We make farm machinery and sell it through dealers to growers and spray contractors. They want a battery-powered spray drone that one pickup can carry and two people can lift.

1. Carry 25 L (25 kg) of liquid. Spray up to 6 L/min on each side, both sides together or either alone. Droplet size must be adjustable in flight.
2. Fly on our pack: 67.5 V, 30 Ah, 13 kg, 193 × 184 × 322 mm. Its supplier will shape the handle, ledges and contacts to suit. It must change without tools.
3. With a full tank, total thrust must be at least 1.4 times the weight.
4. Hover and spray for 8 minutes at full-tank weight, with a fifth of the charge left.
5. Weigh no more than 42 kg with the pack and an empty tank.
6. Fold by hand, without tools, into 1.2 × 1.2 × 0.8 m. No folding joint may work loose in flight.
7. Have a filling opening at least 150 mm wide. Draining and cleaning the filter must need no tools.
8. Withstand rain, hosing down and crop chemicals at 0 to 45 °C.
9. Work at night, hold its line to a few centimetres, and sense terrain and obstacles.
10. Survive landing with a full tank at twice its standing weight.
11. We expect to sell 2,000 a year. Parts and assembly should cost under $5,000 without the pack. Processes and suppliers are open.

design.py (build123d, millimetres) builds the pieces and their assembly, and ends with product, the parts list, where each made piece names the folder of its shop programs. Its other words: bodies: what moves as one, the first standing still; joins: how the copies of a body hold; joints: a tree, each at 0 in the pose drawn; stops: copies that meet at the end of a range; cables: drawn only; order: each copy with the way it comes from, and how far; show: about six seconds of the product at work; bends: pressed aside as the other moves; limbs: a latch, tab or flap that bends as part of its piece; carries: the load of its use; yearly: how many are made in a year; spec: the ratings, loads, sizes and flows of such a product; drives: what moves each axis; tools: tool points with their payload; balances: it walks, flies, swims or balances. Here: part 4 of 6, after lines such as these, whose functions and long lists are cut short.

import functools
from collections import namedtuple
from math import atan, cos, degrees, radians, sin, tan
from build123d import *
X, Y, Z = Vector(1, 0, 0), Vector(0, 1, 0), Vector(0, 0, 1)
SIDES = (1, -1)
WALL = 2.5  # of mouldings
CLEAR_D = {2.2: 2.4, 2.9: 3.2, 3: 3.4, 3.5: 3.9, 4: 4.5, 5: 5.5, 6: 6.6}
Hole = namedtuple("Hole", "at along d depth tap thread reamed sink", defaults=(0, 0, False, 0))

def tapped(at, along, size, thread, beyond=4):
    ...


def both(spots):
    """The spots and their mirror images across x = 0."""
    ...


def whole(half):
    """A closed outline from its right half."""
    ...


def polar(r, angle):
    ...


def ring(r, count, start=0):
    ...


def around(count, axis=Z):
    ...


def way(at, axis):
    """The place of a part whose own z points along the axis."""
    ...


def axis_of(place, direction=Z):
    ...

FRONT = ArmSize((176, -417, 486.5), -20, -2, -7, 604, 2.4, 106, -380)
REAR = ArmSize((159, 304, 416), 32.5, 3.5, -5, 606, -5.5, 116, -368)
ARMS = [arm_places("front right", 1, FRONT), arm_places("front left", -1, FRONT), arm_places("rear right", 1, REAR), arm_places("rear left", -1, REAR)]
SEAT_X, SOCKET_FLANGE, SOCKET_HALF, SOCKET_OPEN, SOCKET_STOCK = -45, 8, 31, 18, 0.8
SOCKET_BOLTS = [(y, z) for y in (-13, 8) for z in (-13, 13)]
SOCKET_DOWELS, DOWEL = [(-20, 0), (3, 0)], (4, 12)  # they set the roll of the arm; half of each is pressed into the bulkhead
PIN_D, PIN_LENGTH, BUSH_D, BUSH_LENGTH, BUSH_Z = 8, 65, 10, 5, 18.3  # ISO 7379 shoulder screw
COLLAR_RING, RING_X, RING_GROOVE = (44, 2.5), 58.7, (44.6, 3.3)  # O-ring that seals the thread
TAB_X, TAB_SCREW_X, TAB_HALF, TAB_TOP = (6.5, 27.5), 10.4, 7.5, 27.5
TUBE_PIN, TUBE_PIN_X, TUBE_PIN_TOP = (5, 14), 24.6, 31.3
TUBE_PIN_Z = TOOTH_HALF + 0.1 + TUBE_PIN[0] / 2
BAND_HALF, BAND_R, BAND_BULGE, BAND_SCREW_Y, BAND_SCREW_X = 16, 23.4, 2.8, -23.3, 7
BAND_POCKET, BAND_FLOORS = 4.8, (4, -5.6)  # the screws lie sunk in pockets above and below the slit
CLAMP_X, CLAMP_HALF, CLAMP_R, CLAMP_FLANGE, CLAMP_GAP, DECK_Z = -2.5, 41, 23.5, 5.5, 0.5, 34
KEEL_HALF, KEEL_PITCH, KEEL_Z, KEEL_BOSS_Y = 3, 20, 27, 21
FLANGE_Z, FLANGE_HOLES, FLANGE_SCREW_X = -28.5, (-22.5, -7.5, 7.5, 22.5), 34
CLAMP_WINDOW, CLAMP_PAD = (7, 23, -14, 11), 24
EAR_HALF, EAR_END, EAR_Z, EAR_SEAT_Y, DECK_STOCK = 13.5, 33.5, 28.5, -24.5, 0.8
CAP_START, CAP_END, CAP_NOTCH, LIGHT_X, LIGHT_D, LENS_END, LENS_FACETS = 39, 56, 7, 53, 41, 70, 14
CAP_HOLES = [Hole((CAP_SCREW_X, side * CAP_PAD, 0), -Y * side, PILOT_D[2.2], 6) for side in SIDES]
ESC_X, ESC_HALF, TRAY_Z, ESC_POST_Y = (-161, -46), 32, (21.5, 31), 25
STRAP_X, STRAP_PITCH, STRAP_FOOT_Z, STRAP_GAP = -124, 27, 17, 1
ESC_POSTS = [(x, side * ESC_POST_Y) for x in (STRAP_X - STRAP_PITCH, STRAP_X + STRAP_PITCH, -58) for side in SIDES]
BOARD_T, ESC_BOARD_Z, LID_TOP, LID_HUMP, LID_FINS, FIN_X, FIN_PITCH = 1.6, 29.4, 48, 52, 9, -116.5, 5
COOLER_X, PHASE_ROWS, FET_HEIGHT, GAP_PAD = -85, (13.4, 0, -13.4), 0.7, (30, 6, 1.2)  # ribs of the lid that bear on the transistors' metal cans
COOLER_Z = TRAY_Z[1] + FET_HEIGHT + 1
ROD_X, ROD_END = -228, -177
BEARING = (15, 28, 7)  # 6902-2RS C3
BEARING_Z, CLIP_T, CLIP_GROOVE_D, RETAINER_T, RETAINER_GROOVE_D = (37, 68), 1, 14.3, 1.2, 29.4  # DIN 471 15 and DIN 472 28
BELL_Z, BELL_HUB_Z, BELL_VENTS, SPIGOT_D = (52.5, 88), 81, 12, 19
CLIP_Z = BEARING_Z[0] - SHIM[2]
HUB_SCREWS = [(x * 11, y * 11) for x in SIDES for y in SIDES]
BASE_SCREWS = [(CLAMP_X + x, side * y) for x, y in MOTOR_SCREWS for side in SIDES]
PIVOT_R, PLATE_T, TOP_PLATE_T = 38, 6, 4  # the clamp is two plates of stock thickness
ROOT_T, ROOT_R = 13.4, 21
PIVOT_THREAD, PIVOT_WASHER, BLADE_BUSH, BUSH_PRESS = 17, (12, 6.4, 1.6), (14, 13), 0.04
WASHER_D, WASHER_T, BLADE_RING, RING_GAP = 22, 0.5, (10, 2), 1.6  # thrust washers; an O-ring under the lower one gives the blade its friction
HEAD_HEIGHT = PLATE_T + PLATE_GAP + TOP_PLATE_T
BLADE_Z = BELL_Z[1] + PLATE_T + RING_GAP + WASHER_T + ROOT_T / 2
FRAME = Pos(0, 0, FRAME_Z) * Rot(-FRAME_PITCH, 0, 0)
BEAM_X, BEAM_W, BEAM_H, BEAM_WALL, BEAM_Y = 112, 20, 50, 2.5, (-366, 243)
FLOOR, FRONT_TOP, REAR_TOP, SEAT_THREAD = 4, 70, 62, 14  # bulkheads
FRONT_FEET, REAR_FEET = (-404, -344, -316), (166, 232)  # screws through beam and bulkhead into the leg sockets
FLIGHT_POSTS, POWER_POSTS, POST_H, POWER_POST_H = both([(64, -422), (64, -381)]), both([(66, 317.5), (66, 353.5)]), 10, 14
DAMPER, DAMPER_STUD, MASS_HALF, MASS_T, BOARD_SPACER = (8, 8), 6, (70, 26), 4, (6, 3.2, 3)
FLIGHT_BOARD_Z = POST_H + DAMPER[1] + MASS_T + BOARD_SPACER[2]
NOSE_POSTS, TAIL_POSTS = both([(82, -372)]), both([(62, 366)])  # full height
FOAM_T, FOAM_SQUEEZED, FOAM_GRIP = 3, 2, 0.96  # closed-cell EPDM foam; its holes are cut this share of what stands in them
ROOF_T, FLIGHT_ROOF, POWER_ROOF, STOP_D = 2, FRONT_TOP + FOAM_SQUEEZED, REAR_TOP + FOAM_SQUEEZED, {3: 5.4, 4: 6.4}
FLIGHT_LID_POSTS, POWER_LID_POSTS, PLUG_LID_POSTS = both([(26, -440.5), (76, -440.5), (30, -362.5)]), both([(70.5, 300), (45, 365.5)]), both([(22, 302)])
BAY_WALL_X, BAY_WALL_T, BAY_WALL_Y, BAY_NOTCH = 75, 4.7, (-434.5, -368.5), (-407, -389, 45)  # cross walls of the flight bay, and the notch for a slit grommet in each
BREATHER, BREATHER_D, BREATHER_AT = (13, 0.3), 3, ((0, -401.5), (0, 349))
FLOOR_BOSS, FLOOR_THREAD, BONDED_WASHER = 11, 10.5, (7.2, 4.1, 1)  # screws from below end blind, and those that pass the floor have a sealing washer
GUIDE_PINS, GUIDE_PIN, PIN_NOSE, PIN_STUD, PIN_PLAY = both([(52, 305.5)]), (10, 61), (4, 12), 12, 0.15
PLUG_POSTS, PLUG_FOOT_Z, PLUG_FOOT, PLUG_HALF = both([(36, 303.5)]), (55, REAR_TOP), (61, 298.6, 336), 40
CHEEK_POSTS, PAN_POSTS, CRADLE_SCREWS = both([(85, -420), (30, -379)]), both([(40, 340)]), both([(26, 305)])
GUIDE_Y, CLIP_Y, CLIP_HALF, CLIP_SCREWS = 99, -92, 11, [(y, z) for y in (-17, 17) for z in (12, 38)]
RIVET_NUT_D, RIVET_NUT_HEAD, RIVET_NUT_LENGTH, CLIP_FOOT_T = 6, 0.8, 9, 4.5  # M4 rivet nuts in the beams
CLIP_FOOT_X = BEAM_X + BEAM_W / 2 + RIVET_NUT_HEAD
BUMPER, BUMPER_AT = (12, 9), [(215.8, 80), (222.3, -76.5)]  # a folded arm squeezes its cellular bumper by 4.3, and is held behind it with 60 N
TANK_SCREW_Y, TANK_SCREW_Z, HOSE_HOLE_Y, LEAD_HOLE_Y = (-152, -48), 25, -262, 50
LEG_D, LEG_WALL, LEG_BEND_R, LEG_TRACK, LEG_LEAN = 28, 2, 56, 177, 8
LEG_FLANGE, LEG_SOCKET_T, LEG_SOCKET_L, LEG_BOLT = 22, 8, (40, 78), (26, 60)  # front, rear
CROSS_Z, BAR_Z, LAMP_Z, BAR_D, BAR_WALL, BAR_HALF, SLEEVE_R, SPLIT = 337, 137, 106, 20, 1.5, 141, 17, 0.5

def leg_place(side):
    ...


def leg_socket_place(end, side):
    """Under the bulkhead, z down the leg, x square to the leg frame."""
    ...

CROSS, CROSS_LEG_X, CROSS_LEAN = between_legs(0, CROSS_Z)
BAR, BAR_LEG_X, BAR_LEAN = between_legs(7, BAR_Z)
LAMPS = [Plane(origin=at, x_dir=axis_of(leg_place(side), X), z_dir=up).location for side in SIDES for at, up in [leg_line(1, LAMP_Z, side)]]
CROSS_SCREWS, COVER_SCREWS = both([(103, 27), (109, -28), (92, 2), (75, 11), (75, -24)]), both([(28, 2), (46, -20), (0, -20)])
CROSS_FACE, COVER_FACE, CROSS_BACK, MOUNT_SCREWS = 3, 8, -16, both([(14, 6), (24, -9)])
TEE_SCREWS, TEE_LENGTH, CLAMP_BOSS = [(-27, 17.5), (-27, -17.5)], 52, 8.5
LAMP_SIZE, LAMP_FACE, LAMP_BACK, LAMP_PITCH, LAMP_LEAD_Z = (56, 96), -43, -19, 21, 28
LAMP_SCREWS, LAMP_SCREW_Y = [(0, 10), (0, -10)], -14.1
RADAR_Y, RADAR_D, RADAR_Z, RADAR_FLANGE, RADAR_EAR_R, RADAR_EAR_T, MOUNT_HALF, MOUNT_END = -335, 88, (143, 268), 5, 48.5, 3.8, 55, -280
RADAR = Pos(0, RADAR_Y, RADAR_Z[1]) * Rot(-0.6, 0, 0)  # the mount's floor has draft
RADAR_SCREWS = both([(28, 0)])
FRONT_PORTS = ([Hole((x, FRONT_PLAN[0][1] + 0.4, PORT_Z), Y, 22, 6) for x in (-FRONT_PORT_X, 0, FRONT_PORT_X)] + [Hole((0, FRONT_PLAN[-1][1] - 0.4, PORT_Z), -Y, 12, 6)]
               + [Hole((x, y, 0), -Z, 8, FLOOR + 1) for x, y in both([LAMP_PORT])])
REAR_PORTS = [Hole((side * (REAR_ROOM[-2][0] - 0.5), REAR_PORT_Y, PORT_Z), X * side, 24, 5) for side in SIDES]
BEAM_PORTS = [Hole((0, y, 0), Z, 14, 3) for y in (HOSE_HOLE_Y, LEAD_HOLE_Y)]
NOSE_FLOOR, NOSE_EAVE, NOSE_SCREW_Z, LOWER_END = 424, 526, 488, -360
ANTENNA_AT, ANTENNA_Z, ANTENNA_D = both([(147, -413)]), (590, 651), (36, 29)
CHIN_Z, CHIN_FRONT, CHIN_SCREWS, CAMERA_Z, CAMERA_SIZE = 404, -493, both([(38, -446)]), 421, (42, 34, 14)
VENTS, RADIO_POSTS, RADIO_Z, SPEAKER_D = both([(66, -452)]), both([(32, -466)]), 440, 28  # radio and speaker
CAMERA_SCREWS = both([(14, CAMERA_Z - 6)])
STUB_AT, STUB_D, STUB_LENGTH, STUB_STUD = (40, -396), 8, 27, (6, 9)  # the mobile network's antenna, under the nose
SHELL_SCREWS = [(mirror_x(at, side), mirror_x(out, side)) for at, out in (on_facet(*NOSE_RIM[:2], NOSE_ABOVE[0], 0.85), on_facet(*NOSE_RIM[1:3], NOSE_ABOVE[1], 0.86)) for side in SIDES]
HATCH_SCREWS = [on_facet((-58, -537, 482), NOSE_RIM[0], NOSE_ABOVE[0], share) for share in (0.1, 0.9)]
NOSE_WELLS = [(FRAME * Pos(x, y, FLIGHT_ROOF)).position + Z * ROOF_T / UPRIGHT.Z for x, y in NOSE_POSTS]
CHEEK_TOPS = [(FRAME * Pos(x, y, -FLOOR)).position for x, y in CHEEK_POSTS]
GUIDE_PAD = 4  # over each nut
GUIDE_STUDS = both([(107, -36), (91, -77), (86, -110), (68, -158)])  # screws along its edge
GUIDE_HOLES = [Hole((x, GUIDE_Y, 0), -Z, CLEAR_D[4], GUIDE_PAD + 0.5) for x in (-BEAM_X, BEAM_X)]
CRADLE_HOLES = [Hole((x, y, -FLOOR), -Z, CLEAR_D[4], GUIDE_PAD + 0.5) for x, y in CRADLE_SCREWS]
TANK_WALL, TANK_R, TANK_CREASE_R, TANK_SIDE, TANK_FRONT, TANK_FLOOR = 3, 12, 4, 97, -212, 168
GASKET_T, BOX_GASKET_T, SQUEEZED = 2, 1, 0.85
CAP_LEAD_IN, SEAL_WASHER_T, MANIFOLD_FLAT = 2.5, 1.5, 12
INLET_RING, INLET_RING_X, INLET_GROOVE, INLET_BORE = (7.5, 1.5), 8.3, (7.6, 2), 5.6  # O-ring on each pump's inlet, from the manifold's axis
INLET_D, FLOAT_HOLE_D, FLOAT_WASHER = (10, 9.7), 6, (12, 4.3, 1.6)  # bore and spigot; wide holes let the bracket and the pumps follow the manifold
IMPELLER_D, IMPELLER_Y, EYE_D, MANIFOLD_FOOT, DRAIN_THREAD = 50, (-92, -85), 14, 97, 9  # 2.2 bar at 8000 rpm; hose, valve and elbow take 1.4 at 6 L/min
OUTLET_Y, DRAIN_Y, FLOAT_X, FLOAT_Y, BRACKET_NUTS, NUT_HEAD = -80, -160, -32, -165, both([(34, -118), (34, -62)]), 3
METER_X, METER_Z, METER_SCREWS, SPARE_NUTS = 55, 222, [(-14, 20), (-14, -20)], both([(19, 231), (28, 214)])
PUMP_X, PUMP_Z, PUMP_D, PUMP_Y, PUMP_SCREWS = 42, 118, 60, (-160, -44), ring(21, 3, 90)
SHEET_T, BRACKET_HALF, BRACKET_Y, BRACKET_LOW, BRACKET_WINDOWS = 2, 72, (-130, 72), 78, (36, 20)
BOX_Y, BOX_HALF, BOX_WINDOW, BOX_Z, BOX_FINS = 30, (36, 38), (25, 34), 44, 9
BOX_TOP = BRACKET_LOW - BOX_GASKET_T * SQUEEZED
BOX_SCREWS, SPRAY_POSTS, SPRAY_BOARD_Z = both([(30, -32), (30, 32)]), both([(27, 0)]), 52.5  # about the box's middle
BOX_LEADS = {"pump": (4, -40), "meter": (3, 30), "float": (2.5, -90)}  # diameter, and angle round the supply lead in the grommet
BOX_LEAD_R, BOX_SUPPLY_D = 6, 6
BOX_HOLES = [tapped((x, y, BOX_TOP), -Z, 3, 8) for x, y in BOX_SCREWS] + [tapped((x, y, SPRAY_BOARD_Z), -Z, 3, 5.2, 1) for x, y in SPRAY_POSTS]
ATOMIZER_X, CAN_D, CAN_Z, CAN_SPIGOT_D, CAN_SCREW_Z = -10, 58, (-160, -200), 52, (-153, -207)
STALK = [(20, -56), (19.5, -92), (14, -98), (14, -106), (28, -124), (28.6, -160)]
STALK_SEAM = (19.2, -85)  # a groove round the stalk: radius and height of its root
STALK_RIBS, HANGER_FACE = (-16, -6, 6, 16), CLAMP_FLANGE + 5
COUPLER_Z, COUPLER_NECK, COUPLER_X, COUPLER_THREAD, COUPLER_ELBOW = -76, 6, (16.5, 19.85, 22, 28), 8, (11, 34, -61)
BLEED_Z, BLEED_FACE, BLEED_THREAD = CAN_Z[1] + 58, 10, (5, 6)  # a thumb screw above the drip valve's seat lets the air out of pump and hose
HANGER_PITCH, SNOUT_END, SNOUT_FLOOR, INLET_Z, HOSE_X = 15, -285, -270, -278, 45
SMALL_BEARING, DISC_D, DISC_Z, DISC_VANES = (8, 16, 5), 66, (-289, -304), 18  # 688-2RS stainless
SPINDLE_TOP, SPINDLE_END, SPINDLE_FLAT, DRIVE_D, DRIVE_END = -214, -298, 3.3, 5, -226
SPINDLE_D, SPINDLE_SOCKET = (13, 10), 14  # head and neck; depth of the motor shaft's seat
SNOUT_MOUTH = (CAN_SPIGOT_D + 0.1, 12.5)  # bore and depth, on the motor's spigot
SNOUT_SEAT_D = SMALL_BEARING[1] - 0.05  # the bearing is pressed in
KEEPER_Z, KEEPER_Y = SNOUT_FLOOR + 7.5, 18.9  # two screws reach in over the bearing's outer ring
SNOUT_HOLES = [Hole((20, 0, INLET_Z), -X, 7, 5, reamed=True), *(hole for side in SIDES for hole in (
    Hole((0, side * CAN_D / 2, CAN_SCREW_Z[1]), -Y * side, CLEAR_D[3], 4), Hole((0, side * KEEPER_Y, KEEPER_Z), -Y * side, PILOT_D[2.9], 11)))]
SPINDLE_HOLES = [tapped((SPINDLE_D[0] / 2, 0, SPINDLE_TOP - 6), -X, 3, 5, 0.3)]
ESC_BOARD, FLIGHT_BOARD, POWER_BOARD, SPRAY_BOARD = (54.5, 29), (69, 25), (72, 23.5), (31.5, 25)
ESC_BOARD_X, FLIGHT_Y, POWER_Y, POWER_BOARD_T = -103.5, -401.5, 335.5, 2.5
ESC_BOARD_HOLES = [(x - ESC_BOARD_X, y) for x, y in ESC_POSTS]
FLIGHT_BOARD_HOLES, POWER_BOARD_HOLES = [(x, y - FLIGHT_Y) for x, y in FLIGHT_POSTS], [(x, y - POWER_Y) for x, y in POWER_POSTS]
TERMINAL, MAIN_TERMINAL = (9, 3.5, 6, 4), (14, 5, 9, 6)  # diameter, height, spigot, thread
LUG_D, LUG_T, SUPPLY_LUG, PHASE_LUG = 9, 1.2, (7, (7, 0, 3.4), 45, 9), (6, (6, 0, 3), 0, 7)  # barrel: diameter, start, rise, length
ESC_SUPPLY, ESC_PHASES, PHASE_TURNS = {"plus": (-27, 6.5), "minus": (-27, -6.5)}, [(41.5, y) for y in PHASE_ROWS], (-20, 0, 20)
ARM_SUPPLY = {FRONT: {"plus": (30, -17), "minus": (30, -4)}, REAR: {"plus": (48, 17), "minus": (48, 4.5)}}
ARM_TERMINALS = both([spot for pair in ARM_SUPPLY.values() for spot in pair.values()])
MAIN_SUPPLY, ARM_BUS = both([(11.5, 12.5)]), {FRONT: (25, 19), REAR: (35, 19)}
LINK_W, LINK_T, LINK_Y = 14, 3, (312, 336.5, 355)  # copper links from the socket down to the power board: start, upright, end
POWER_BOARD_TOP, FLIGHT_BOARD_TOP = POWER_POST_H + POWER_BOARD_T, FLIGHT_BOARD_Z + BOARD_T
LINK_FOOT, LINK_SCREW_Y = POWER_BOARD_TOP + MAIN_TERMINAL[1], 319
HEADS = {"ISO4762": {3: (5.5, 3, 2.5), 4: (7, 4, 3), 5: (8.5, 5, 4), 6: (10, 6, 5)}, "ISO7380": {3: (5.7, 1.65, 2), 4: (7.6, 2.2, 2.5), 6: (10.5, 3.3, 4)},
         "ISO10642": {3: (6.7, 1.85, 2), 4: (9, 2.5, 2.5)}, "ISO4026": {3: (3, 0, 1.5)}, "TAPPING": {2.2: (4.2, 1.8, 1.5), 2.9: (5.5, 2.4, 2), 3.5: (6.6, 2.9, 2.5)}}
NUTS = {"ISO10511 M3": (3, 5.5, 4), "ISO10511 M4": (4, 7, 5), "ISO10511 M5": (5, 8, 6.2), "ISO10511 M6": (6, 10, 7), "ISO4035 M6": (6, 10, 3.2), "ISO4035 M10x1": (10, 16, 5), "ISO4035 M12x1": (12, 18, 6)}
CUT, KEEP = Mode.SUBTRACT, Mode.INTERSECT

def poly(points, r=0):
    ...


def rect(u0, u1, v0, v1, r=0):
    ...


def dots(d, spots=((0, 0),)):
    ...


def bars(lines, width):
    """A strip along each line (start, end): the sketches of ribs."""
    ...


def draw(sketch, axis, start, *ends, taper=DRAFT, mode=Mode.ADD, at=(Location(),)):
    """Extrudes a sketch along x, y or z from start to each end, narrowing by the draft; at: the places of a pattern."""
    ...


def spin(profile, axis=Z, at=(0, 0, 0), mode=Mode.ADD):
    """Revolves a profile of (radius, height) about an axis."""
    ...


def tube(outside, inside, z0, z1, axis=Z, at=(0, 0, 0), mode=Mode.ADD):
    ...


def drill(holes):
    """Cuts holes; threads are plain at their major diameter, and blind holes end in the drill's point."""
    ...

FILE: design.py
def make_pump(side):
    """Case of a brushless centrifugal pump: motor in front, head behind; the inlet leads from the middle to the impeller's eye."""
    r, (y0, y1), (front, back), rim = PUMP_D / 2, PUMP_Y, IMPELLER_Y, IMPELLER_D / 2 + 2
    with BuildPart() as pump:
        spin([(0, y0 + 2), (12, y0 + 2), (13, y0 + 1), (19, y0 + 1), (20, y0), (25, y0), (27, y0 + 4), (27, y0 + 10), (r - 1, y0 + 14), (r - 1, y0 + 56), (r, y0 + 57), (r, y0 + 62),
              (r - 3, y0 + 64), (r - 3, y1 - 50), (r, y1 - 48), (r, y1), (0, y1)], Y)
        tube(INLET_D[1], 0, 20, PUMP_X - 6.3, -X * side, (0, OUTLET_Y, 0))
        tube(11, INLET_GROOVE[0], *(PUMP_X - INLET_RING_X + end * INLET_GROOVE[1] / 2 for end in (-1, 1)), -X * side, (0, OUTLET_Y, 0), CUT)
        tube(15, 0, OUTLET_Y - 22, OUTLET_Y + 8, Y, (side * 26, 0, 24))
        spin([(0, y0 + 16), (4.05, y0 + 16), (4.05, y0 + 20), (15, y0 + 20), (15, y0 + 52), (4.05, y0 + 52), (4.05, front), (rim, front), (rim, back), (EYE_D / 2, back),
              (EYE_D / 2, OUTLET_Y + 5), (0, OUTLET_Y + 5)], Y, mode=CUT)
        tube(INLET_BORE, 0, 0, PUMP_X, -X * side, (0, OUTLET_Y, 0), CUT)
        tube(8, 0, OUTLET_Y - 23, back + 1, Y, (side * 26, 0, 24), CUT)
        tube(6.5, 0, 15, 36, (side * 26, 0, 24), (0, (front + back) / 2, 0), CUT)
        draw(rect(-1, 1, 21, 29), "y", y0 - 1, y0 + 7, taper=0, mode=CUT, at=around(16, Y))
        draw(dots(4, PUMP_SCREWS), "y", y1, y1 - 10, taper=0, mode=CUT)
    return pump.part


def make_pump_rotor():
    y0, (front, back), r = PUMP_Y[0], IMPELLER_Y, IMPELLER_D / 2
    with BuildPart() as rotor:
        spin([(0, y0 + 16.05), (4, y0 + 16.05), (4, y0 + 21), (14.5, y0 + 21), (14.5, y0 + 51), (4, y0 + 51), (4, front + 0.3), (r, front + 0.3), (r, front + 1.2), (0, front + 1.2)], Y)
        draw(rect(EYE_D / 2 + 2, r - 0.1, -0.8, 0.8), "y", front + 1, back - 0.3, taper=0, at=around(6, Y))
    return rotor.part


def make_pump_bracket():
    (y0, y1), wall, top, t = BRACKET_Y, PUMP_Y[1], TANK_FLOOR - NUT_HEAD, SHEET_T
    with BuildPart() as bracket:
        with BuildSketch(Plane.YZ):
            with BuildLine():
                FilletPolyline((y0, top - t / 2), (wall + t / 2, top - t / 2), (wall + t / 2, BRACKET_LOW + t / 2), (y1, BRACKET_LOW + t / 2), radius=1.5 * t)
                offset(amount=t / 2, kind=Kind.INTERSECTION)
            make_face()
        extrude(amount=BRACKET_HALF, both=True)
        draw(poly(bracket_plan()), "z", top + 1, BRACKET_LOW - 1, taper=0, mode=KEEP)
        draw(dots(FLOAT_HOLE_D, BRACKET_NUTS) + dots(BRACKET_WINDOWS[0], [(0, OUTLET_Y)]), "z", top, top - t, taper=0, mode=CUT)
        draw(dots(FLOAT_HOLE_D, [(side * PUMP_X + x, PUMP_Z + z) for side in SIDES for x, z in PUMP_SCREWS]), "y", wall, wall + t, taper=0, mode=CUT)
        draw(dots(CLEAR_D[3], [(x, BOX_Y + y) for x, y in BOX_SCREWS]) + dots(BRACKET_WINDOWS[1], [(0, BOX_Y)]), "z", BRACKET_LOW, BRACKET_LOW + t, taper=0, mode=CUT)
    return bracket.part


def bracket_plan():
    (y0, y1), wall = BRACKET_Y, PUMP_Y[1]
    return whole([(44, y0), (BRACKET_HALF, wall - 14), (BRACKET_HALF, wall + 16), (BOX_HALF[0] + 2, BOX_Y - BOX_HALF[1]), (BOX_HALF[0] + 2, y1)])


def make_spray_box(raw=False):
    (w, h), top = BOX_HALF, BOX_TOP
    with BuildPart() as box:
        draw(rect(-w, w, -h, h, 6), "z", top, BOX_Z, taper=1.5)
        draw(rect(-1.3, 1.3, -h - 5, h + 5), "z", top, BOX_Z, taper=1, at=[Pos(6.5 * (k - BOX_FINS // 2), 0, 0) for k in range(BOX_FINS)])
        corner = [(w - WALL, h - 10), (w - 10, h - 10), (w - 10, h - WALL)]
        draw(poly(whole([(x, -y) for x, y in reversed(corner)] + corner), 2.5), "z", top, BOX_Z + WALL, taper=1.5, mode=CUT)
        draw(dots(8, SPRAY_POSTS), "z", BOX_Z + 1, SPRAY_BOARD_Z, taper=3)
        if not raw:
            drill(BOX_HOLES)
    return box.part


def make_box_gasket():
    (w, h), (u, v) = BOX_HALF, BOX_WINDOW
    with BuildPart() as gasket:
        draw(rect(-w, w, -h, h, 6) - rect(-u, u, -v, v, 4) - dots(CLEAR_D[3], BOX_SCREWS), "z", 0, BOX_GASKET_T, taper=0)
    return gasket.part

def make_box_grommet():
    r, ways = BRACKET_WINDOWS[1] / 2, [(BOX_SUPPLY_D, [(0, 0)]), *((d, both([polar(BOX_LEAD_R, angle)]) if angle > -90 else [(0, -BOX_LEAD_R)]) for d, angle in BOX_LEADS.values())]
    with BuildPart() as grommet:
        spin([(0, -2), (r - 0.5, -2), (r + 0.8, 0), (r + 0.05, 0), (r + 0.05, SHEET_T), (r + 2, SHEET_T), (r + 2, SHEET_T + 1.5), (0, SHEET_T + 1.5)])
        for d, spots in ways:
            draw(dots(d, spots), "z", -2, SHEET_T + 1.5, taper=0, mode=CUT)
    return grommet.part


def make_flowmeter(side):
    with BuildPart() as meter:
        draw(dots(40), "y", 0, -26, taper=3)
        draw(dots(11), "y", -26, -28, taper=0)
        for x, z in METER_SCREWS:
            draw(bars([[(0, 0), (side * x * 1.2, z * 1.2)]], 10), "y", 0, -3, taper=0)
        tube(17, 0, -36, 36, Z, (0, -16, 0))
        tube(8, 0, -37, 37, Z, (0, -16, 0), CUT)
        draw(dots(CLEAR_D[4], [(side * x, z) for x, z in METER_SCREWS]), "y", 0, -3, taper=0, mode=CUT)
        draw(dots(8.4, [(side * x, z) for x, z in METER_SCREWS]), "y", -3, -30, taper=0, mode=CUT)
    return meter.part


def stalk_body(inset):
    with BuildPart() as body:
        spin([(0, STALK[0][1]), *((r - inset * (1.2 if k in (2, 3) else 1), z + (0, 1, 0.8, -0.8, -1.2, -0.4)[k] * inset) for k, (r, z) in enumerate(STALK)), (0, STALK[-1][1] - 0.4 * inset - 0.5)])
        draw(rect(inset - 31, 31 - inset, inset - 63, -DECK_Z - 0.5 - inset, 12 - inset), "y", 0, inset - 22, taper=3)
        split(bisect_by=Plane.XZ)
    return body.part


def stalk_ribs():
    """They lead a knock on the atomizer into the hanger's tab."""
    with BuildPart() as ribs:
        draw(bars([((x, -DECK_Z), (x, -64)) for x in STALK_RIBS], 2.4), "y", -22, -0.4, taper=0.6)
        add(stalk_body(WALL), mode=KEEP)
    return ribs.part


def coupler_neck():
    half = COUPLER_NECK / 2
    return rect(-half, half, COUPLER_Z - half, COUPLER_Z + half)


def stalk_ways():
    """Room for the clamp's flange, the lead's socket and the motor's spigot."""
    with BuildPart() as ways:
        draw(poly([(-CLAMP_FLANGE, -DECK_Z - 0.85), (1, -DECK_Z - 0.95), (1, -15), (-CLAMP_FLANGE, -15)]), "x", -23, 23, taper=0)
        draw(coupler_neck(), "x", -25, 25, taper=0)
        tube(CAN_SPIGOT_D + 0.1, 0, CAN_Z[0] - 2, CAN_Z[0] + 15)
    return ways.part


def make_atomizer_stalk():
    """One of two equal halves."""
    holes = both([(HANGER_PITCH, FLANGE_Z)])
    with BuildPart() as stalk:
        add(stalk_body(0))
        draw(rect(-22, 22, -DECK_Z - 2, FLANGE_Z + 4.8), "y", -CLAMP_FLANGE, -HANGER_FACE)
        draw(dots(9, [(0, CAN_SCREW_Z[0])]), "y", -24, -CAN_D / 2, taper=3)
        draw(rect(-1.3, 1.3, CAN_SCREW_Z[0] + 6, STALK[4][1] + 3), "y", -22, -CAN_D / 2 - 1, taper=1.5)
        r, z = STALK_SEAM
        spin([(r, z), (r + 1, z + 1.5), (r + 1, z - 1.5)], mode=CUT)
        add(stalk_body(WALL), mode=CUT)
        add(stalk_ribs())
        add(stalk_ways(), mode=CUT)
        draw(dots(CLEAR_D[3] + 0.1, holes), "y", -HANGER_FACE, -CLAMP_FLANGE, mode=CUT)
        draw(dots(CLEAR_D[3] + 0.1, [(0, CAN_SCREW_Z[0])]), "y", -CAN_D / 2, -24, mode=CUT)
    return stalk.part


def make_atomizer_socket():
    inner, outer, shoulder, end = COUPLER_X
    with BuildPart() as socket:
        draw(coupler_neck(), "x", inner, outer, taper=0)
        spin([(0, inner - 5), (3, inner - 5), (4.5, inner - 1.5), (4.5, inner), (0, inner)], X, (0, 0, COUPLER_Z))
        spin([(0, outer), (5.5, outer), (5.5, shoulder), (COUPLER_THREAD / 2, shoulder), (COUPLER_THREAD / 2, end), (0, end)], X, (0, 0, COUPLER_Z))
    return socket.part


def make_atomizer_plug():
    (_, _, shoulder, end), (d, x, top) = COUPLER_X, COUPLER_ELBOW
    with BuildPart() as plug:
        tube(d - 0.5, 0, shoulder, x, X, (0, 0, COUPLER_Z))
        spin([(0, COUPLER_Z - 6), (d / 2, COUPLER_Z - 6), (d / 2, COUPLER_Z + 7), (3, top), (0, top)], Z, (x, 0, 0))
        tube(COUPLER_THREAD, 0, shoulder, end + 0.4, X, (0, 0, COUPLER_Z), CUT)
    return plug.part


def make_atomizer_motor():
    (z0, z1), r, spigot = CAN_Z, CAN_D / 2, CAN_SPIGOT_D / 2
    with BuildPart() as motor:
        spin([(0, z0 + 14), (spigot, z0 + 14), (spigot, z0), (r, z0), (r, z1), (spigot, z1), (spigot, z1 - 12), (DRIVE_D / 2 + 0.05, z1 - 12), (DRIVE_D / 2 + 0.05, z1 + 4),
              (15, z1 + 4), (15, z0 - 4), (0, z0 - 4)])
        draw(rect(r - 1, r + 1, -1.2, 1.2), "z", z0 - 5, z1 + 10, taper=0, mode=CUT, at=[turn * Rot(0, 0, 22.5) for turn in around(8)])
        for z in CAN_SCREW_Z:
            for side in SIDES:
                tube(3, 0, spigot - 8, spigot + 1, Y * side, (0, 0, z), CUT)
    return motor.part


def make_atomizer_rotor():
    z0, z1 = CAN_Z
    with BuildPart() as rotor:
        spin([(0, z0 - 4.05), (14.5, z0 - 4.05), (14.5, z1 + 4.05), (DRIVE_D / 2, z1 + 4.05), (DRIVE_D / 2, DRIVE_END), (0, DRIVE_END)])
    return rotor.part


def make_atomizer_snout(raw=False):
    r, z, seat, mouth, stock = CAN_D / 2, CAN_Z[1], SNOUT_SEAT_D / 2, SNOUT_MOUTH[0] / 2, 0.35 * raw
    step, floor = z - SNOUT_MOUTH[1], SNOUT_FLOOR
    with BuildPart() as snout:
        spin([(mouth - stock / 2, z), (r, z), (r - 0.3, z - 14), (25, z - 17), (24.8, z - 22), (19.5, z - 25), (18.5, SNOUT_END), (16.3, SNOUT_END), (16, floor - WALL),
              (6.8, floor - WALL), (6.8, floor), (seat - stock, floor), (seat - stock / 2, floor + 5), (seat + 0.5, floor + 6), (seat + 2.3, floor + 6), (seat + 2.5, floor),
              (16.2, floor), (17, z - 23.5), (22.3, z - 20.5), (22.5, z - 15.5), (mouth - 0.6, step), (mouth - stock, step)])
        draw(rect(-2.8, 2.8, seat + 1.5, 17.5), "z", floor - 1, KEEPER_Z + 3, at=around(2))
        if not raw:
            drill(SNOUT_HOLES)
    return snout.part


def make_atomizer_spindle():
    r, top, shoulder = SMALL_BEARING[0] / 2, SPINDLE_TOP, SNOUT_FLOOR + SMALL_BEARING[2]
    head, neck = (d / 2 for d in SPINDLE_D)
    with BuildPart() as spindle:
        spin([(0, top), (head, top), (head, top - 16), (neck, top - 18), (neck, shoulder), (r, shoulder), (r, SPINDLE_END + 0.4), (r - 0.4, SPINDLE_END), (0, SPINDLE_END)])
        draw(rect(SPINDLE_FLAT, 6, -6, 6), "z", SPINDLE_END, DISC_Z[0] + 1, taper=0, mode=CUT)
        drill([Hole((0, 0, top), -Z, DRIVE_D + 0.02, SPINDLE_SOCKET), tapped((0, 0, SPINDLE_END), Z, 4, 9), *SPINDLE_HOLES])
    return spindle.part


def make_atomizer_disc():
    r, (z0, z1) = DISC_D / 2, DISC_Z
    with BuildPart() as disc:
        spin([(2.2, SPINDLE_END), (2.25, SPINDLE_END - 2.5), (5, SPINDLE_END - 2.5), (5.2, z1), (14, z1), (r - 3, z1 + 5), (r, z1 + 8), (r - 0.2, z1 + 10), (r - 3.6, z1 + 7.3), (14, z1 + 2.3),
              (7, z1 + 2.3), (6.5, z0), (4.1, z0), (4.03, SPINDLE_END)])
        draw(rect(SPINDLE_FLAT + 0.03, 5, -3, 3), "z", SPINDLE_END - 1, z0, taper=0.5)
        with BuildPart(mode=Mode.PRIVATE) as vanes:
            draw(rect(15, r - 1, -0.6, 0.6), "z", z1 + 2, z0, taper=0.6, at=around(DISC_VANES))
            spin([(0, z0), (24, z0), (r - 1, z1 + 11), (r - 1, z1 + 8), (r - 3.3, z1 + 6), (14, z1 + 1), (0, z1 + 1)], mode=KEEP)
        add(vanes.part)
    return disc.part


def make_nozzle_elbow():
    with BuildPart() as elbow:
        spin([(0, 11), (3.2, 11), (3.85, 15.4), (3.5, 15.4), (3.5, 30), (0, 30)], X, (0, 0, INLET_Z))
        draw(rect(-0.75, 0.75, INLET_Z - 5, INLET_Z + 5), "x", 10, 16, taper=0, mode=CUT)
        tube(11, 0, 19.2, 28, X, (0, 0, INLET_Z))
        tube(11, 0, -3, 32, (26, 0, 15), (27, 0, INLET_Z))
        with Locations((HOSE_X + 9, 0, INLET_Z + 15.5)):
            Sphere(7)
        tube(14, 0, INLET_Z + 10, INLET_Z + 42, Z, (HOSE_X, 0, 0))
        tube(8, 0, INLET_Z + 12, INLET_Z + 43, Z, (HOSE_X, 0, 0), CUT)
        tube(5, 0, 10, 28, X, (0, 0, INLET_Z), CUT)
        tube(5, 0, 0, 23, (26, 0, 15), (27, 0, INLET_Z), CUT)
    return elbow.part


def make_drip_valve():
    z = CAN_Z[1] + 2
    with BuildPart() as valve:
        tube(CAN_D + 2.4, 0, z, z + 5)
        draw(rect(20, HOSE_X, -4, 4), "z", z, z + 5, taper=0)
        spin([(0, z), (7, z), (7, z + 22), (8.5, z + 24), (8.5, z + 48), (6.5, z + 50), (6.5, z + 62), (7.5, z + 62), (7.5, z + 80), (0, z + 80)], Z, (HOSE_X, 0, 0))
        tube(9, 0, 0, BLEED_FACE, Y, (HOSE_X, 0, BLEED_Z))
        tube(8, 0, z - 1, z + 81, Z, (HOSE_X, 0, 0), CUT)
        tube(BLEED_THREAD[0], 0, 0, BLEED_FACE, Y, (HOSE_X, 0, BLEED_Z), CUT)
        tube(CAN_D, 0, z - 1, z + 6, mode=CUT)
    return valve.part


def make_bleed_screw():
    """A groove along its thread lets the air pass once the seal under its head has lifted."""
    d, length = BLEED_THREAD
    with BuildPart() as screw:
        spin([(0, -length), (d / 2, -length), (d / 2, 0), (6, 0), (6, 4), (5, 5), (0, 5)])
        draw(rect(d / 2 - 0.8, d, -0.5, 0.5), "z", -length, -1.5, taper=0, mode=CUT)
        draw(rect(5.4, 7, -0.6, 0.6), "z", 0, 5, taper=0, mode=CUT, at=around(12))
    return screw.part


# ---------------------------------------------------------------- boards and standard parts
def make_board(half, holes, leads=(), thickness=BOARD_T):
    """leads: the holes for the terminals of thick leads, as (diameter, spots)."""
    with BuildPart() as board:
        with BuildSketch():
            RectangleRounded(2 * half[0], 2 * half[1], 3)
            for d, spots in ((3.2, holes), *leads):
                with Locations(*spots):
                    Circle(d / 2, mode=CUT)
        extrude(amount=thickness)
    return board.part


def make_terminal(d, height, spigot, thread):
    with BuildPart() as terminal:
        spin([(thread / 2, -1.5), (spigot / 2, -1.5), (spigot / 2, 0), (d / 2, 0), (d / 2, height), (thread / 2, height)])
    return terminal.part


def barrel(lug):
    """The place of a lug's barrel, z along the lead."""
    _, start, rise, _ = lug
    return way(start, (cos(radians(rise)), 0, sin(radians(rise))))


def make_lug(lug):
    d, (x, _, z), _, length = lug
    with BuildPart() as part:
        draw(dots(LUG_D) + rect(0, x + 2, -d / 2, d / 2) - dots(4.3), "z", 0, LUG_T, taper=0)
        draw(poly([(LUG_D / 2, 0.5), (x + 2, 0.5), (x + 0.5, z + 0.5)]), "y", -2, 2, taper=0)
        tube(d, 0, 0, length, axis_of(barrel(lug)), barrel(lug).position)
    return part.part


def make_dowel(d, length):
    with BuildPart() as dowel:
        Cylinder(d / 2, length, align=(Align.CENTER, Align.CENTER, Align.MIN))
        chamfer(dowel.edges().filter_by(GeomType.CIRCLE), 0.4)
    return dowel.part


def make_light_board():
    with BuildPart() as board:
        tube(LIGHT_D, 0, 0, BOARD_T)
    return board.part


@functools.cache
def make_screw(name):
    kind, size = name.split()
    d, length = map(float, size.lstrip("M").split("x"))
    head, height, key = HEADS[kind][d]
    r, h = d / 2, head / 2
    tip = [(0, -length), (0.1 * d, -length), (r, 0.8 * d - length)] if kind == "TAPPING" else [(0, -length), (r - 0.4, -length), (r, 0.4 - length)]
    crown = {"ISO4762": [(r, 0), (h, 0), (h, 0.9 * height), (0.9 * h, height), (0, height)], "ISO10642": [(r, -height), (h, 0), (0, 0)], "ISO4026": [(r, 0), (0, 0)]}.get(
        kind, [(r, 0), (h, 0), (h, 0.25 * height), (0.8 * h, 0.7 * height), (0.45 * h, height), (0, height)])
    with BuildPart() as screw:
        spin(tip + crown)
        with BuildSketch(Plane.XY.offset(crown[-1][1])):
            RegularPolygon(key / 2, 6, major_radius=False)
        extrude(amount=-0.55 * max(height, 2), mode=CUT)
    return screw.part


@functools.cache
def make_nut(name):
    d, flats, height = NUTS[name]
    collar = 0.25 * height * name.startswith("ISO10511")
    with BuildPart() as nut:
        with BuildSketch():
            RegularPolygon(flats / 2, 6, major_radius=False)
        extrude(amount=height - collar)
        tube(flats - 0.6, 0, 0, height)
        tube(d, 0, 0, height, mode=CUT)
    return nut.part


def make_ring(outside, inside, height):
    """Washers, bushes and bearing rings."""
    with BuildPart() as part:
        tube(outside, inside, 0, height)
    return part.part


def make_motor_bearing_outer():
    """With its two seals, which lie below the faces."""
    _, outside, width = BEARING
    with BuildPart() as race:
        spin([(9.8, 0.4), (12, 0.4), (12, 0), (outside / 2, 0), (outside / 2, width), (12, width), (12, width - 0.4), (9.8, width - 0.4)])
    return race.part


def make_cable_bush(hole, grip, *ways):
    r = hole / 2
    bore, bead = (0, [(r + 0.35 + hole / 50, -grip / 2)]) if ways else (r - 1.5, [])  # those that seal have a bead, which the hole squeezes
    with BuildPart() as bush:
        spin([(bore, -grip - 1.5), (r - 0.4, -grip - 1.5), (r + 0.7, -grip), (r, -grip), *bead, (r, 0), (r + 1.5, 0), (r + 1.5, 1), (r + 0.5, 2), (bore, 2)])
        for d, across, up in ways:
            tube(d, 0, -grip - 2, 3, Z, (across, up, 0), CUT)
    return bush.part


def make_o_ring(bore, cord):
    with BuildPart() as seal:
        Torus((bore + cord) / 2, cord / 2)
    return seal.part


def make_bumper():
    d, height = BUMPER
    with BuildPart() as bumper:
        spin([(0, 0), (d / 2, 0), (d / 2 - 0.5, 1.5 - height), (d / 2 - 2, -height), (0, -height)])
    return bumper.part


def make_rivet_nut():
    r = RIVET_NUT_D / 2
    with BuildPart() as nut:
        spin([(2, -RIVET_NUT_LENGTH), (r, -RIVET_NUT_LENGTH), (r, 0), (r + 1.5, 0), (r + 1.5, RIVET_NUT_HEAD), (2, RIVET_NUT_HEAD)])
    return nut.part


def make_circlip(outside, inside, height):
    with BuildPart() as clip:
        tube(outside, inside, 0, height)
        draw(rect(0, outside, -1.5, 1.5), "z", 0, height, taper=0, mode=CUT)
    return clip.part


def make_hinge_pin():
    with BuildPart() as pin:
        r = PIN_D / 2 - 0.01
        spin([(0, -PIN_LENGTH - 11), (3, -PIN_LENGTH - 11), (3, -PIN_LENGTH), (r, -PIN_LENGTH), (r, 0), (6.5, 0), (6.5, 5), (6, 5.5), (0, 5.5)])
        with BuildSketch(Plane.XY.offset(5.5)):
            RegularPolygon(2, 6, major_radius=False)
        extrude(amount=-3.3, mode=CUT)
    return pin.part


def make_controller_board():
    return make_board(ESC_BOARD, ESC_BOARD_HOLES, [(TERMINAL[2] + 0.1, [*ESC_SUPPLY.values(), *ESC_PHASES])])


def make_flight_board():
    return make_board(FLIGHT_BOARD, FLIGHT_BOARD_HOLES)


def make_power_board():
    return make_board(POWER_BOARD, POWER_BOARD_HOLES, [(TERMINAL[2] + 0.1, ARM_TERMINALS), (MAIN_TERMINAL[2] + 0.1, MAIN_SUPPLY)], POWER_BOARD_T)


def make_spray_board():
    return make_board(SPRAY_BOARD, SPRAY_POSTS)


# ---------------------------------------------------------------- where the copies stand
Copy = namedtuple("Copy", "name piece place body arm")
COPIES = []
HERE, FLIP, TURN = Location(), Rot(180, 0, 0), Rot(0, 0, 180)


def stand(piece, places, body="frame", arm=None):
    for place in places:
        COPIES.append(Copy(f"{piece}-{len(find(piece)) + 1}", piece, place, body, arm))


def find(piece, arm=None):
    return [copy for copy in COPIES if copy.piece == piece and (arm is None or copy.arm is arm)]


def copies(piece, shape):
    return [copy.place * shape for copy in find(piece)]


def heads(frame, spots, level, axis=Z):
    """Screws or nuts at spots of a sketch, their heads toward the axis."""
    point = (lambda u, v: (u, v, level)) if axis.Z else (lambda u, v: (u, level, v)) if axis.Y else (lambda u, v: (level, u, v))
    return [frame * way(point(*spot), axis) for spot in spots]


def wire_up(stands, lug, seats):
    """A terminal, a lug and its screw at each seat on a board; a seat's x is the way the lead leaves."""
    stands("Terminal", seats)
    stands(lug, [seat * Pos(0, 0, TERMINAL[1]) for seat in seats])
    stands("Terminal screw", [seat * Pos(0, 0, TERMINAL[1] + LUG_T) for seat in seats])


def supply_seat(pole):
    x, y = ESC_SUPPLY[pole]
    return Pos(ESC_BOARD_X + x, y, ESC_BOARD_Z) * Rot(0, 180, 0)


def power_seat(arm, pole):
    x, y = ARM_SUPPLY[arm.size][pole]
    return Pos(arm.side * x, POWER_Y + y, POWER_BOARD_TOP) * (HERE if arm.side > 0 else TURN)


PHASE_SEATS = [Pos(ESC_BOARD_X + x, y, ESC_BOARD_Z + BOARD_T) * Rot(0, 0, turn) for (x, y), turn in zip(ESC_PHASES, PHASE_TURNS)]
BLADES, POTTINGS = {1: "Blade CCW", -1: "Blade CW"}, {FRONT: "Front potting", REAR: "Rear potting"}
for arm in ARMS:
    root, tip = arm.root, arm.tip
    fixed = functools.partial(stand, arm=arm)
    swings = functools.partial(stand, body=f"{arm.name} arm", arm=arm)
    spins = functools.partial(stand, body=f"{arm.name} rotor", arm=arm)
    fixed("Hinge socket", [root])
    fixed("Socket dowel", heads(root, SOCKET_DOWELS, SEAT_X - DOWEL[1] / 2, X))
    for y, z in SOCKET_BOLTS:  # the rear seats lean, so that their wall is thinner at the upper row
        fixed("Short socket screw" if arm.size is REAR and z * arm.spin < 0 else "Socket screw", [root * way((SEAT_X + SOCKET_FLANGE + (10.5 - y) * tan(radians(0.75)), y, z), X)])
    fixed("Hinge pin", [arm.pin * Pos(0, 0, PIN_LENGTH / 2)])
    fixed("Pin washer", [arm.pin * Pos(0, 0, -PIN_LENGTH / 2) * FLIP])
    fixed("Pin nut", [arm.pin * Pos(0, 0, -PIN_LENGTH / 2 - 1.6) * FLIP])
    swings("Arm sleeve", [root])
    swings("Hinge bush", [root * turn * Pos(0, 0, BUSH_Z) for turn in (HERE, FLIP)])
    stand("Lock collar", [root], f"{arm.name} collar", arm)
    swings("Collar ring", [root * way((RING_X, 0, 0), X)])
    swings("Lock tab", [root])
    swings("Tab screw", [root * way((TAB_SCREW_X, TAB_TOP, 0), Y)])
    swings("Tube pin", [root * way((TUBE_PIN_X, TUBE_PIN_TOP - TUBE_PIN[1], TUBE_PIN_Z), Y)])
    swings("Notch guard", [root])
    swings("Front tube" if arm.size is FRONT else "Rear tube", [tip])
    band = tip * Pos(arm.size.band, 0, 0) * (HERE if arm.spin < 0 else TURN)
    swings("Arm band", [band])
    swings("Band screw", heads(band, both([(BAND_SCREW_X, BAND_SCREW_Y)]), BAND_FLOORS[0] + 0.1))
    for piece in ("Slot seal", "Controller tray", "Controller lid", "Lead sealant", "End cap", "Light lens", "Motor base", "Stator", "Bearing spacer"):
        swings(piece, [tip])
    swings(POTTINGS[arm.size], [tip])
    swings("Controller board", [tip * Pos(ESC_BOARD_X, 0, ESC_BOARD_Z)])
    wire_up(swings, "Supply lug", [tip * supply_seat(pole) for pole in ESC_SUPPLY])
    wire_up(swings, "Phase lug", [tip * seat for seat in PHASE_SEATS])
    swings("Gap pad", [tip * Pos(COOLER_X, y, COOLER_Z) for y in PHASE_ROWS])
    swings("Controller strap", [tip * Pos(STRAP_X, 0, 0)])
    swings("Strap screw", heads(tip, ESC_POSTS[:4], STRAP_FOOT_Z, -Z))
    swings("Tray screw", heads(tip, ESC_POSTS[4:], TRAY_Z[0], -Z))
    swings("Cap screw", [tip * way(hole.at, -hole.along) for hole in CAP_HOLES])
    swings("Light board", [tip * Pos(LIGHT_X, 0, 0) * Rot(0, 90, 0)])
    halves = [tip * Pos(CLAMP_X, 0, 0) * turn for turn in ((HERE, TURN) if arm.side > 0 else (TURN, HERE))]
    swings("Motor clamp", halves)
    swings("Motor screw", heads(tip, BASE_SCREWS, EAR_Z, -Z))
    swings("Keel bolt", heads(halves[0], both([(KEEL_PITCH, KEEL_Z)]), -KEEL_BOSS_Y, -Y))
    swings("Keel nut", heads(halves[0], both([(KEEL_PITCH, KEEL_Z)]), KEEL_BOSS_Y, Y))
    swings("Clamp screw", [half * way((FLANGE_SCREW_X, -CLAMP_FLANGE, FLANGE_Z), -Y) for half in halves])
    swings("Locating screw", [half * way((0, -CLAMP_PAD, 0), -Y) for half in halves])
    swings("Motor bearing outer", [tip * Pos(0, 0, z) for z in BEARING_Z])
    swings("Retaining ring", [tip * Pos(0, 0, BEARING_Z[1] + BEARING[2])])
    rotor = tip * Rot(0, 0, 90)
    hub_top = BELL_Z[1] + HEAD_HEIGHT
    for piece in ("Motor bell", "Magnet ring", "Motor shaft", "Inner spacer"):
        spins(piece, [rotor])
    spins("Motor bearing inner", [rotor * Pos(0, 0, z) for z in BEARING_Z])
    spins("Shaft shim", [rotor * Pos(0, 0, CLIP_Z)])
    spins("Shaft circlip", [rotor * Pos(0, 0, CLIP_Z - CLIP_T)])
    spins("Rotor hub", [rotor * Pos(0, 0, BELL_Z[1])])
    spins("Hub plate", [rotor * Pos(0, 0, hub_top - TOP_PLATE_T)])
    spins("Hub screw", heads(rotor, HUB_SCREWS, hub_top))
    spins("Hub post", heads(rotor, HUB_SCREWS, BELL_Z[1] + PLATE_T))
    spins("Pivot washer", heads(rotor, both([(PIVOT_R, 0)]), hub_top))
    spins("Pivot screw", heads(rotor, both([(PIVOT_R, 0)]), hub_top + PIVOT_WASHER[2]))
    pivots = [rotor * turn * Pos(PIVOT_R, 0, BLADE_Z) for turn in (HERE, TURN)]
    spins("Blade washer", [pivot * Pos(0, 0, z) for z in (-ROOT_T / 2 - WASHER_T, ROOT_T / 2) for pivot in pivots])
    spins("Blade ring", [pivot * Pos(0, 0, -ROOT_T / 2 - WASHER_T - RING_GAP / 2) for pivot in pivots])
    spins("Pivot sleeve", heads(rotor, both([(PIVOT_R, 0)]), BELL_Z[1]))
    for k, pivot in enumerate(pivots, 1):
        stand(BLADES[arm.spin], [pivot], f"{arm.name} blade {k}", arm)
        stand("Blade bush", [pivot * Pos(0, 0, -BLADE_BUSH[1] / 2)], f"{arm.name} blade {k}", arm)
    if arm.size is FRONT:
        swings("Rod antenna", [tip * Pos(ROD_X, 0, 0)])
        continue
    atomizer = tip * Pos(ATOMIZER_X, 0, 0)
    sprays = functools.partial(stand, body=f"{arm.name} disc", arm=arm)
    swings("Atomizer stalk", [atomizer, atomizer * TURN])
    swings("Hanger bolt", heads(atomizer, both([(HANGER_PITCH, FLANGE_Z)]), -HANGER_FACE, -Y))
    swings("Hanger nut", heads(atomizer, both([(HANGER_PITCH, FLANGE_Z)]), HANGER_FACE, Y))
    for piece in ("Atomizer motor", "Atomizer snout", "Nozzle elbow", "Drip valve", "Atomizer socket", "Atomizer plug"):
        swings(piece, [atomizer])
    swings("Bleed washer", heads(atomizer, [(HOSE_X, BLEED_Z)], BLEED_FACE, Y))
    swings("Bleed screw", heads(atomizer, [(HOSE_X, BLEED_Z)], BLEED_FACE + SEAL_WASHER_T * SQUEEZED, Y))
    swings("Can screw", [atomizer * way((0, side * CAN_D / 2, z), Y * side) for z in CAN_SCREW_Z for side in SIDES])
    swings("Keeper screw", [atomizer * way((0, side * KEEPER_Y, KEEPER_Z), Y * side) for side in SIDES])
    swings("Spindle bearing outer", [atomizer * Pos(0, 0, SNOUT_FLOOR)])
    sprays("Spindle bearing inner", [atomizer * Pos(0, 0, SNOUT_FLOOR)])
    for piece in ("Atomizer rotor", "Atomizer spindle", "Atomizer disc"):
        sprays(piece, [atomizer])
    sprays("Spindle set screw", [atomizer * way(SPINDLE_HOLES[0].at, X)])
    sprays("Disc screw", heads(atomizer, [(0, 0)], SPINDLE_END - 2.5, -Z))

HANDS = {1: "Right", -1: "Left"}
for side in SIDES:
    hand = HANDS[side]
    stand(f"{hand} beam", [FRAME * Pos(side * BEAM_X, 0, 0)])
    stand(f"{hand} bay grommet", [FRAME * Pos(side * BAY_WALL_X, 0, 0)])
    stand(f"{hand} web sealant", [FRAME])
    stand("Leg frame", [leg_place(side)])
    for end, word in enumerate(("front", "rear")):
        socket = leg_socket_place(end, side)
        r = SLEEVE_R + 1.4 * (LEG_SOCKET_L[end] - LEG_BOLT[end] + 4) / (LEG_SOCKET_L[end] + 15)
        stand(f"{hand} {word} leg socket", [socket])
        stand("Leg bolt", [socket * way((side * r, 0, LEG_BOLT[end]), X * side)])
        stand("Leg nut", [socket * way((-side * r, 0, LEG_BOLT[end]), -X * side)])
    clip = FRAME * Pos(0, CLIP_Y, 0) * (HERE if side > 0 else TURN)
    stand("Stowing clip", [clip])
    stand("Rivet nut", heads(clip, CLIP_SCREWS, BEAM_X + BEAM_W / 2, X))
    stand("Clip screw", heads(clip, CLIP_SCREWS, CLIP_FOOT_X + CLIP_FOOT_T, X))
    stand("Bumper", [clip * Pos(x, 0, z) * FLIP for x, z in BUMPER_AT])
    tee = BAR * Pos(side * BAR_LEG_X, 0, 0)
    near_half = tee * Rot(0, 90 - 90 * side, 0)
    stand("Bar clamp A", [near_half])
    stand("Bar clamp B", [tee * Rot(0, 90 + 90 * side, 0)])
    stand("Tee screw", heads(near_half, TEE_SCREWS, CLAMP_BOSS))
    for piece, turn in (("Leg pin", HERE), ("Leg pin nut", FLIP)):
        pads = [place * turn * Pos(0, 0, SLEEVE_R + 0.5) for place in (CROSS * Pos(side * CROSS_LEG_X, 0, 0), tee)]
        stand("Leg pin washer", pads)
        stand(piece, [pad * Pos(0, 0, 0.8) for pad in pads])
    stand("Tank screw", heads(FRAME, [(y, TANK_SCREW_Z) for y in TANK_SCREW_Y], side * (BEAM_X - BEAM_W / 2 + BEAM_WALL), X * side))
    stand(f"{hand} pump", [Pos(side * PUMP_X, 0, PUMP_Z)])
    stand(f"{hand} pump rotor", [Pos(side * PUMP_X, 0, PUMP_Z)], f"{hand.lower()} impeller")
    stand("Inlet ring", [way((side * INLET_RING_X, OUTLET_Y, PUMP_Z), X)])
    meter = Pos(side * METER_X, TANK_FRONT - NUT_HEAD, METER_Z)
    stand(f"{hand} flowmeter", [meter])
    stand("Meter screw", heads(meter, [(side * x, z) for x, z in METER_SCREWS], -3, -Y))
for lamp in LAMPS:
    stand("Floodlight", [lamp])
    stand("Floodlight lens", [lamp])
    stand("Lamp saddle", [lamp])
    stand("Lamp strap", [lamp * TURN])
    stand("Lamp screw", heads(lamp, LAMP_SCREWS, LAMP_SCREW_Y, Y))
    stand("Saddle screw", heads(lamp, both([(LAMP_PITCH, 0)]), CLAMP_BOSS, Y))
for piece in ("Front bulkhead", "Rear bulkhead", "Battery guide", "Battery cradle", "Battery socket", "Tail cover", "Tail pan"):
    stand(piece, [FRAME])
for piece in ("Nose upper shell", "Nose lower shell", "Nose hatch", "Chin", "Camera", "Radar mount", "Tank", "Pump bracket"):
    stand(piece, [HERE])
BUSHED = []  # each rubber bush with the copy that it sits in
for piece, ports in (("Front bulkhead", FRONT_PORTS), ("Rear bulkhead", REAR_PORTS), ("Right beam", BEAM_PORTS), ("Left beam", BEAM_PORTS)):
    for port in ports:
        seat = Plane(origin=port.at, x_dir=X if port.along.Z else port.along.cross(Z), z_dir=-port.along).location
        stand("Nose grommet" if port is FRONT_PORTS[1] else f"Cable bush {port.d}", [find(piece)[0].place * seat])
        BUSHED.append((COPIES[-1], find(piece)[0]))
FRAME_BUSHES = sorted({bush.piece for bush, _ in BUSHED})
stand("Leg grommet", heads(LAMPS[0], [(0, LAMP_LEAD_Z)], -LEG_D / 2, -Y) + heads(LAMPS[1], [(0, LAMP_LEAD_Z)], -LEG_D / 2, -Y))
BUSHED += zip(find("Leg grommet"), find("Leg frame"))
stand("Beam screw", heads(FRAME, both([(BEAM_X, y) for y in FRONT_FEET[1:] + REAR_FEET]), BEAM_WALL))
stand("Foot screw", heads(FRAME, both([(BEAM_X, FRONT_FEET[0])]), 0))

stand("Guide screw", heads(FRAME, both([(BEAM_X, GUIDE_Y)]), BEAM_WALL) + heads(FRAME, CRADLE_SCREWS, BONDED_WASHER[2]))
stand("Sealing washer", heads(FRAME, CRADLE_SCREWS, 0))
stand("Guide nut", [FRAME * Pos(hole.at) * Pos(0, 0, -GUIDE_PAD) * FLIP * Rot(0, 0, 90) for hole in GUIDE_HOLES + CRADLE_HOLES])
stand("Edge screw", heads(FRAME, GUIDE_STUDS, GUIDE_Y - 5, -Y))
stand("Cross bracket front", [CROSS])
stand("Cross bracket rear", [CROSS])
stand("Cross screw", heads(CROSS, CROSS_SCREWS, CROSS_FACE))
stand("Cover screw", heads(CROSS, COVER_SCREWS, COVER_FACE))
stand("Mount screw", heads(CROSS, MOUNT_SCREWS, CROSS_BACK - 3, -Z))
stand("Rear bar", [BAR])
stand("Radar base", [RADAR])
stand("Radar scanner", [RADAR], "radar scanner")
stand("Radome", [RADAR])
stand("Radar screw", heads(RADAR, RADAR_SCREWS, 3))
stand("Radome screw", heads(RADAR, ring(RADAR_EAR_R, 4), -RADAR_FLANGE - RADAR_EAR_T, -Z))
stand("Board damper", heads(FRAME, FLIGHT_POSTS, POST_H))
stand("Mass plate", [FRAME * Pos(0, FLIGHT_Y, POST_H + DAMPER[1])])
stand("Board spacer", heads(FRAME, FLIGHT_POSTS, FLIGHT_BOARD_Z - BOARD_SPACER[2]))
stand("Flight board", [FRAME * Pos(0, FLIGHT_Y, FLIGHT_BOARD_Z)])
stand("Damper screw", heads(FRAME, FLIGHT_POSTS, FLIGHT_BOARD_TOP))
stand("Flight gasket", [FRAME * Pos(0, 0, FLIGHT_ROOF - FOAM_T)])
stand("Flight lid", [FRAME * Pos(0, 0, FLIGHT_ROOF)])
stand("Power board", [FRAME * Pos(0, POWER_Y, POWER_POST_H)])
stand("Board screw", heads(FRAME, POWER_POSTS, POWER_BOARD_TOP))
wire_up(stand, "Supply lug", [FRAME * power_seat(arm, pole) for arm in ARMS for pole in ESC_SUPPLY])
MAIN_SPOTS = [(x, POWER_Y + y) for x, y in MAIN_SUPPLY]
stand("Main terminal", heads(FRAME, MAIN_SPOTS, POWER_BOARD_TOP))
stand("Main link", [FRAME * Pos(x, 0, 0) for x, _ in MAIN_SPOTS])
stand("Link screw", heads(FRAME, [(x, LINK_SCREW_Y) for x, _ in MAIN_SPOTS], PLUG_FOOT_Z[0] - LINK_T, -Z) + heads(FRAME, MAIN_SPOTS, LINK_FOOT + LINK_T))
stand("Guide pin", heads(FRAME, GUIDE_PINS, PLUG_FOOT_Z[0]))
stand("Plug screw", heads(FRAME, PLUG_POSTS, PLUG_FOOT_Z[1]))
stand("Socket gasket", [FRAME * Pos(0, 0, POWER_ROOF - FOAM_T)])
stand("Power lid", [FRAME * Pos(0, 0, POWER_ROOF)])
stand("Breather", [FRAME * Pos(*spot, roof + ROOF_T) for spot, roof in zip(BREATHER_AT, (FLIGHT_ROOF, POWER_ROOF))])
stand("Lid screw", heads(FRAME, FLIGHT_LID_POSTS, FLIGHT_ROOF + ROOF_T) + heads(FRAME, POWER_LID_POSTS + PLUG_LID_POSTS, POWER_ROOF + ROOF_T))
stand("Battery", [FRAME], "battery")
stand("Well screw", [Pos(at + Z * (WALL + 0.3)) for at in NOSE_WELLS] + heads(FRAME, TAIL_POSTS, POWER_ROOF + ROOF_T + WALL))
stand("Floor screw", [Pos(at - Z * 3) * FLIP for at in CHEEK_TOPS] + heads(FRAME, PAN_POSTS, -FLOOR - 3, -Z))
stand("Shell screw", [way(at, out) for at, out in SHELL_SCREWS])
stand("Hatch screw", [way(at, out) for at, out in HATCH_SCREWS])
stand("Chin screw", heads(HERE, CHIN_SCREWS, NOSE_FLOOR - WALL, -Z))
stand("Camera screw", heads(HERE, CAMERA_SCREWS, CHIN_FRONT + WALL + 0.3, Y))
stand("RTK antenna", heads(HERE, ANTENNA_AT, ANTENNA_Z[0]))
stand("Antenna nut", heads(HERE, ANTENNA_AT, ANTENNA_Z[0] - WALL, -Z))
stand("Radio", [Pos(0, RADIO_POSTS[0][1], RADIO_Z)])
stand("Radio screw", heads(HERE, RADIO_POSTS, RADIO_Z + 2))
stand("Stub antenna", heads(HERE, [STUB_AT], NOSE_FLOOR, -Z))
stand("Stub nut", heads(HERE, [STUB_AT], NOSE_FLOOR + WALL))
stand("Loudspeaker", [Pos(*VENTS[0], NOSE_FLOOR + WALL)])
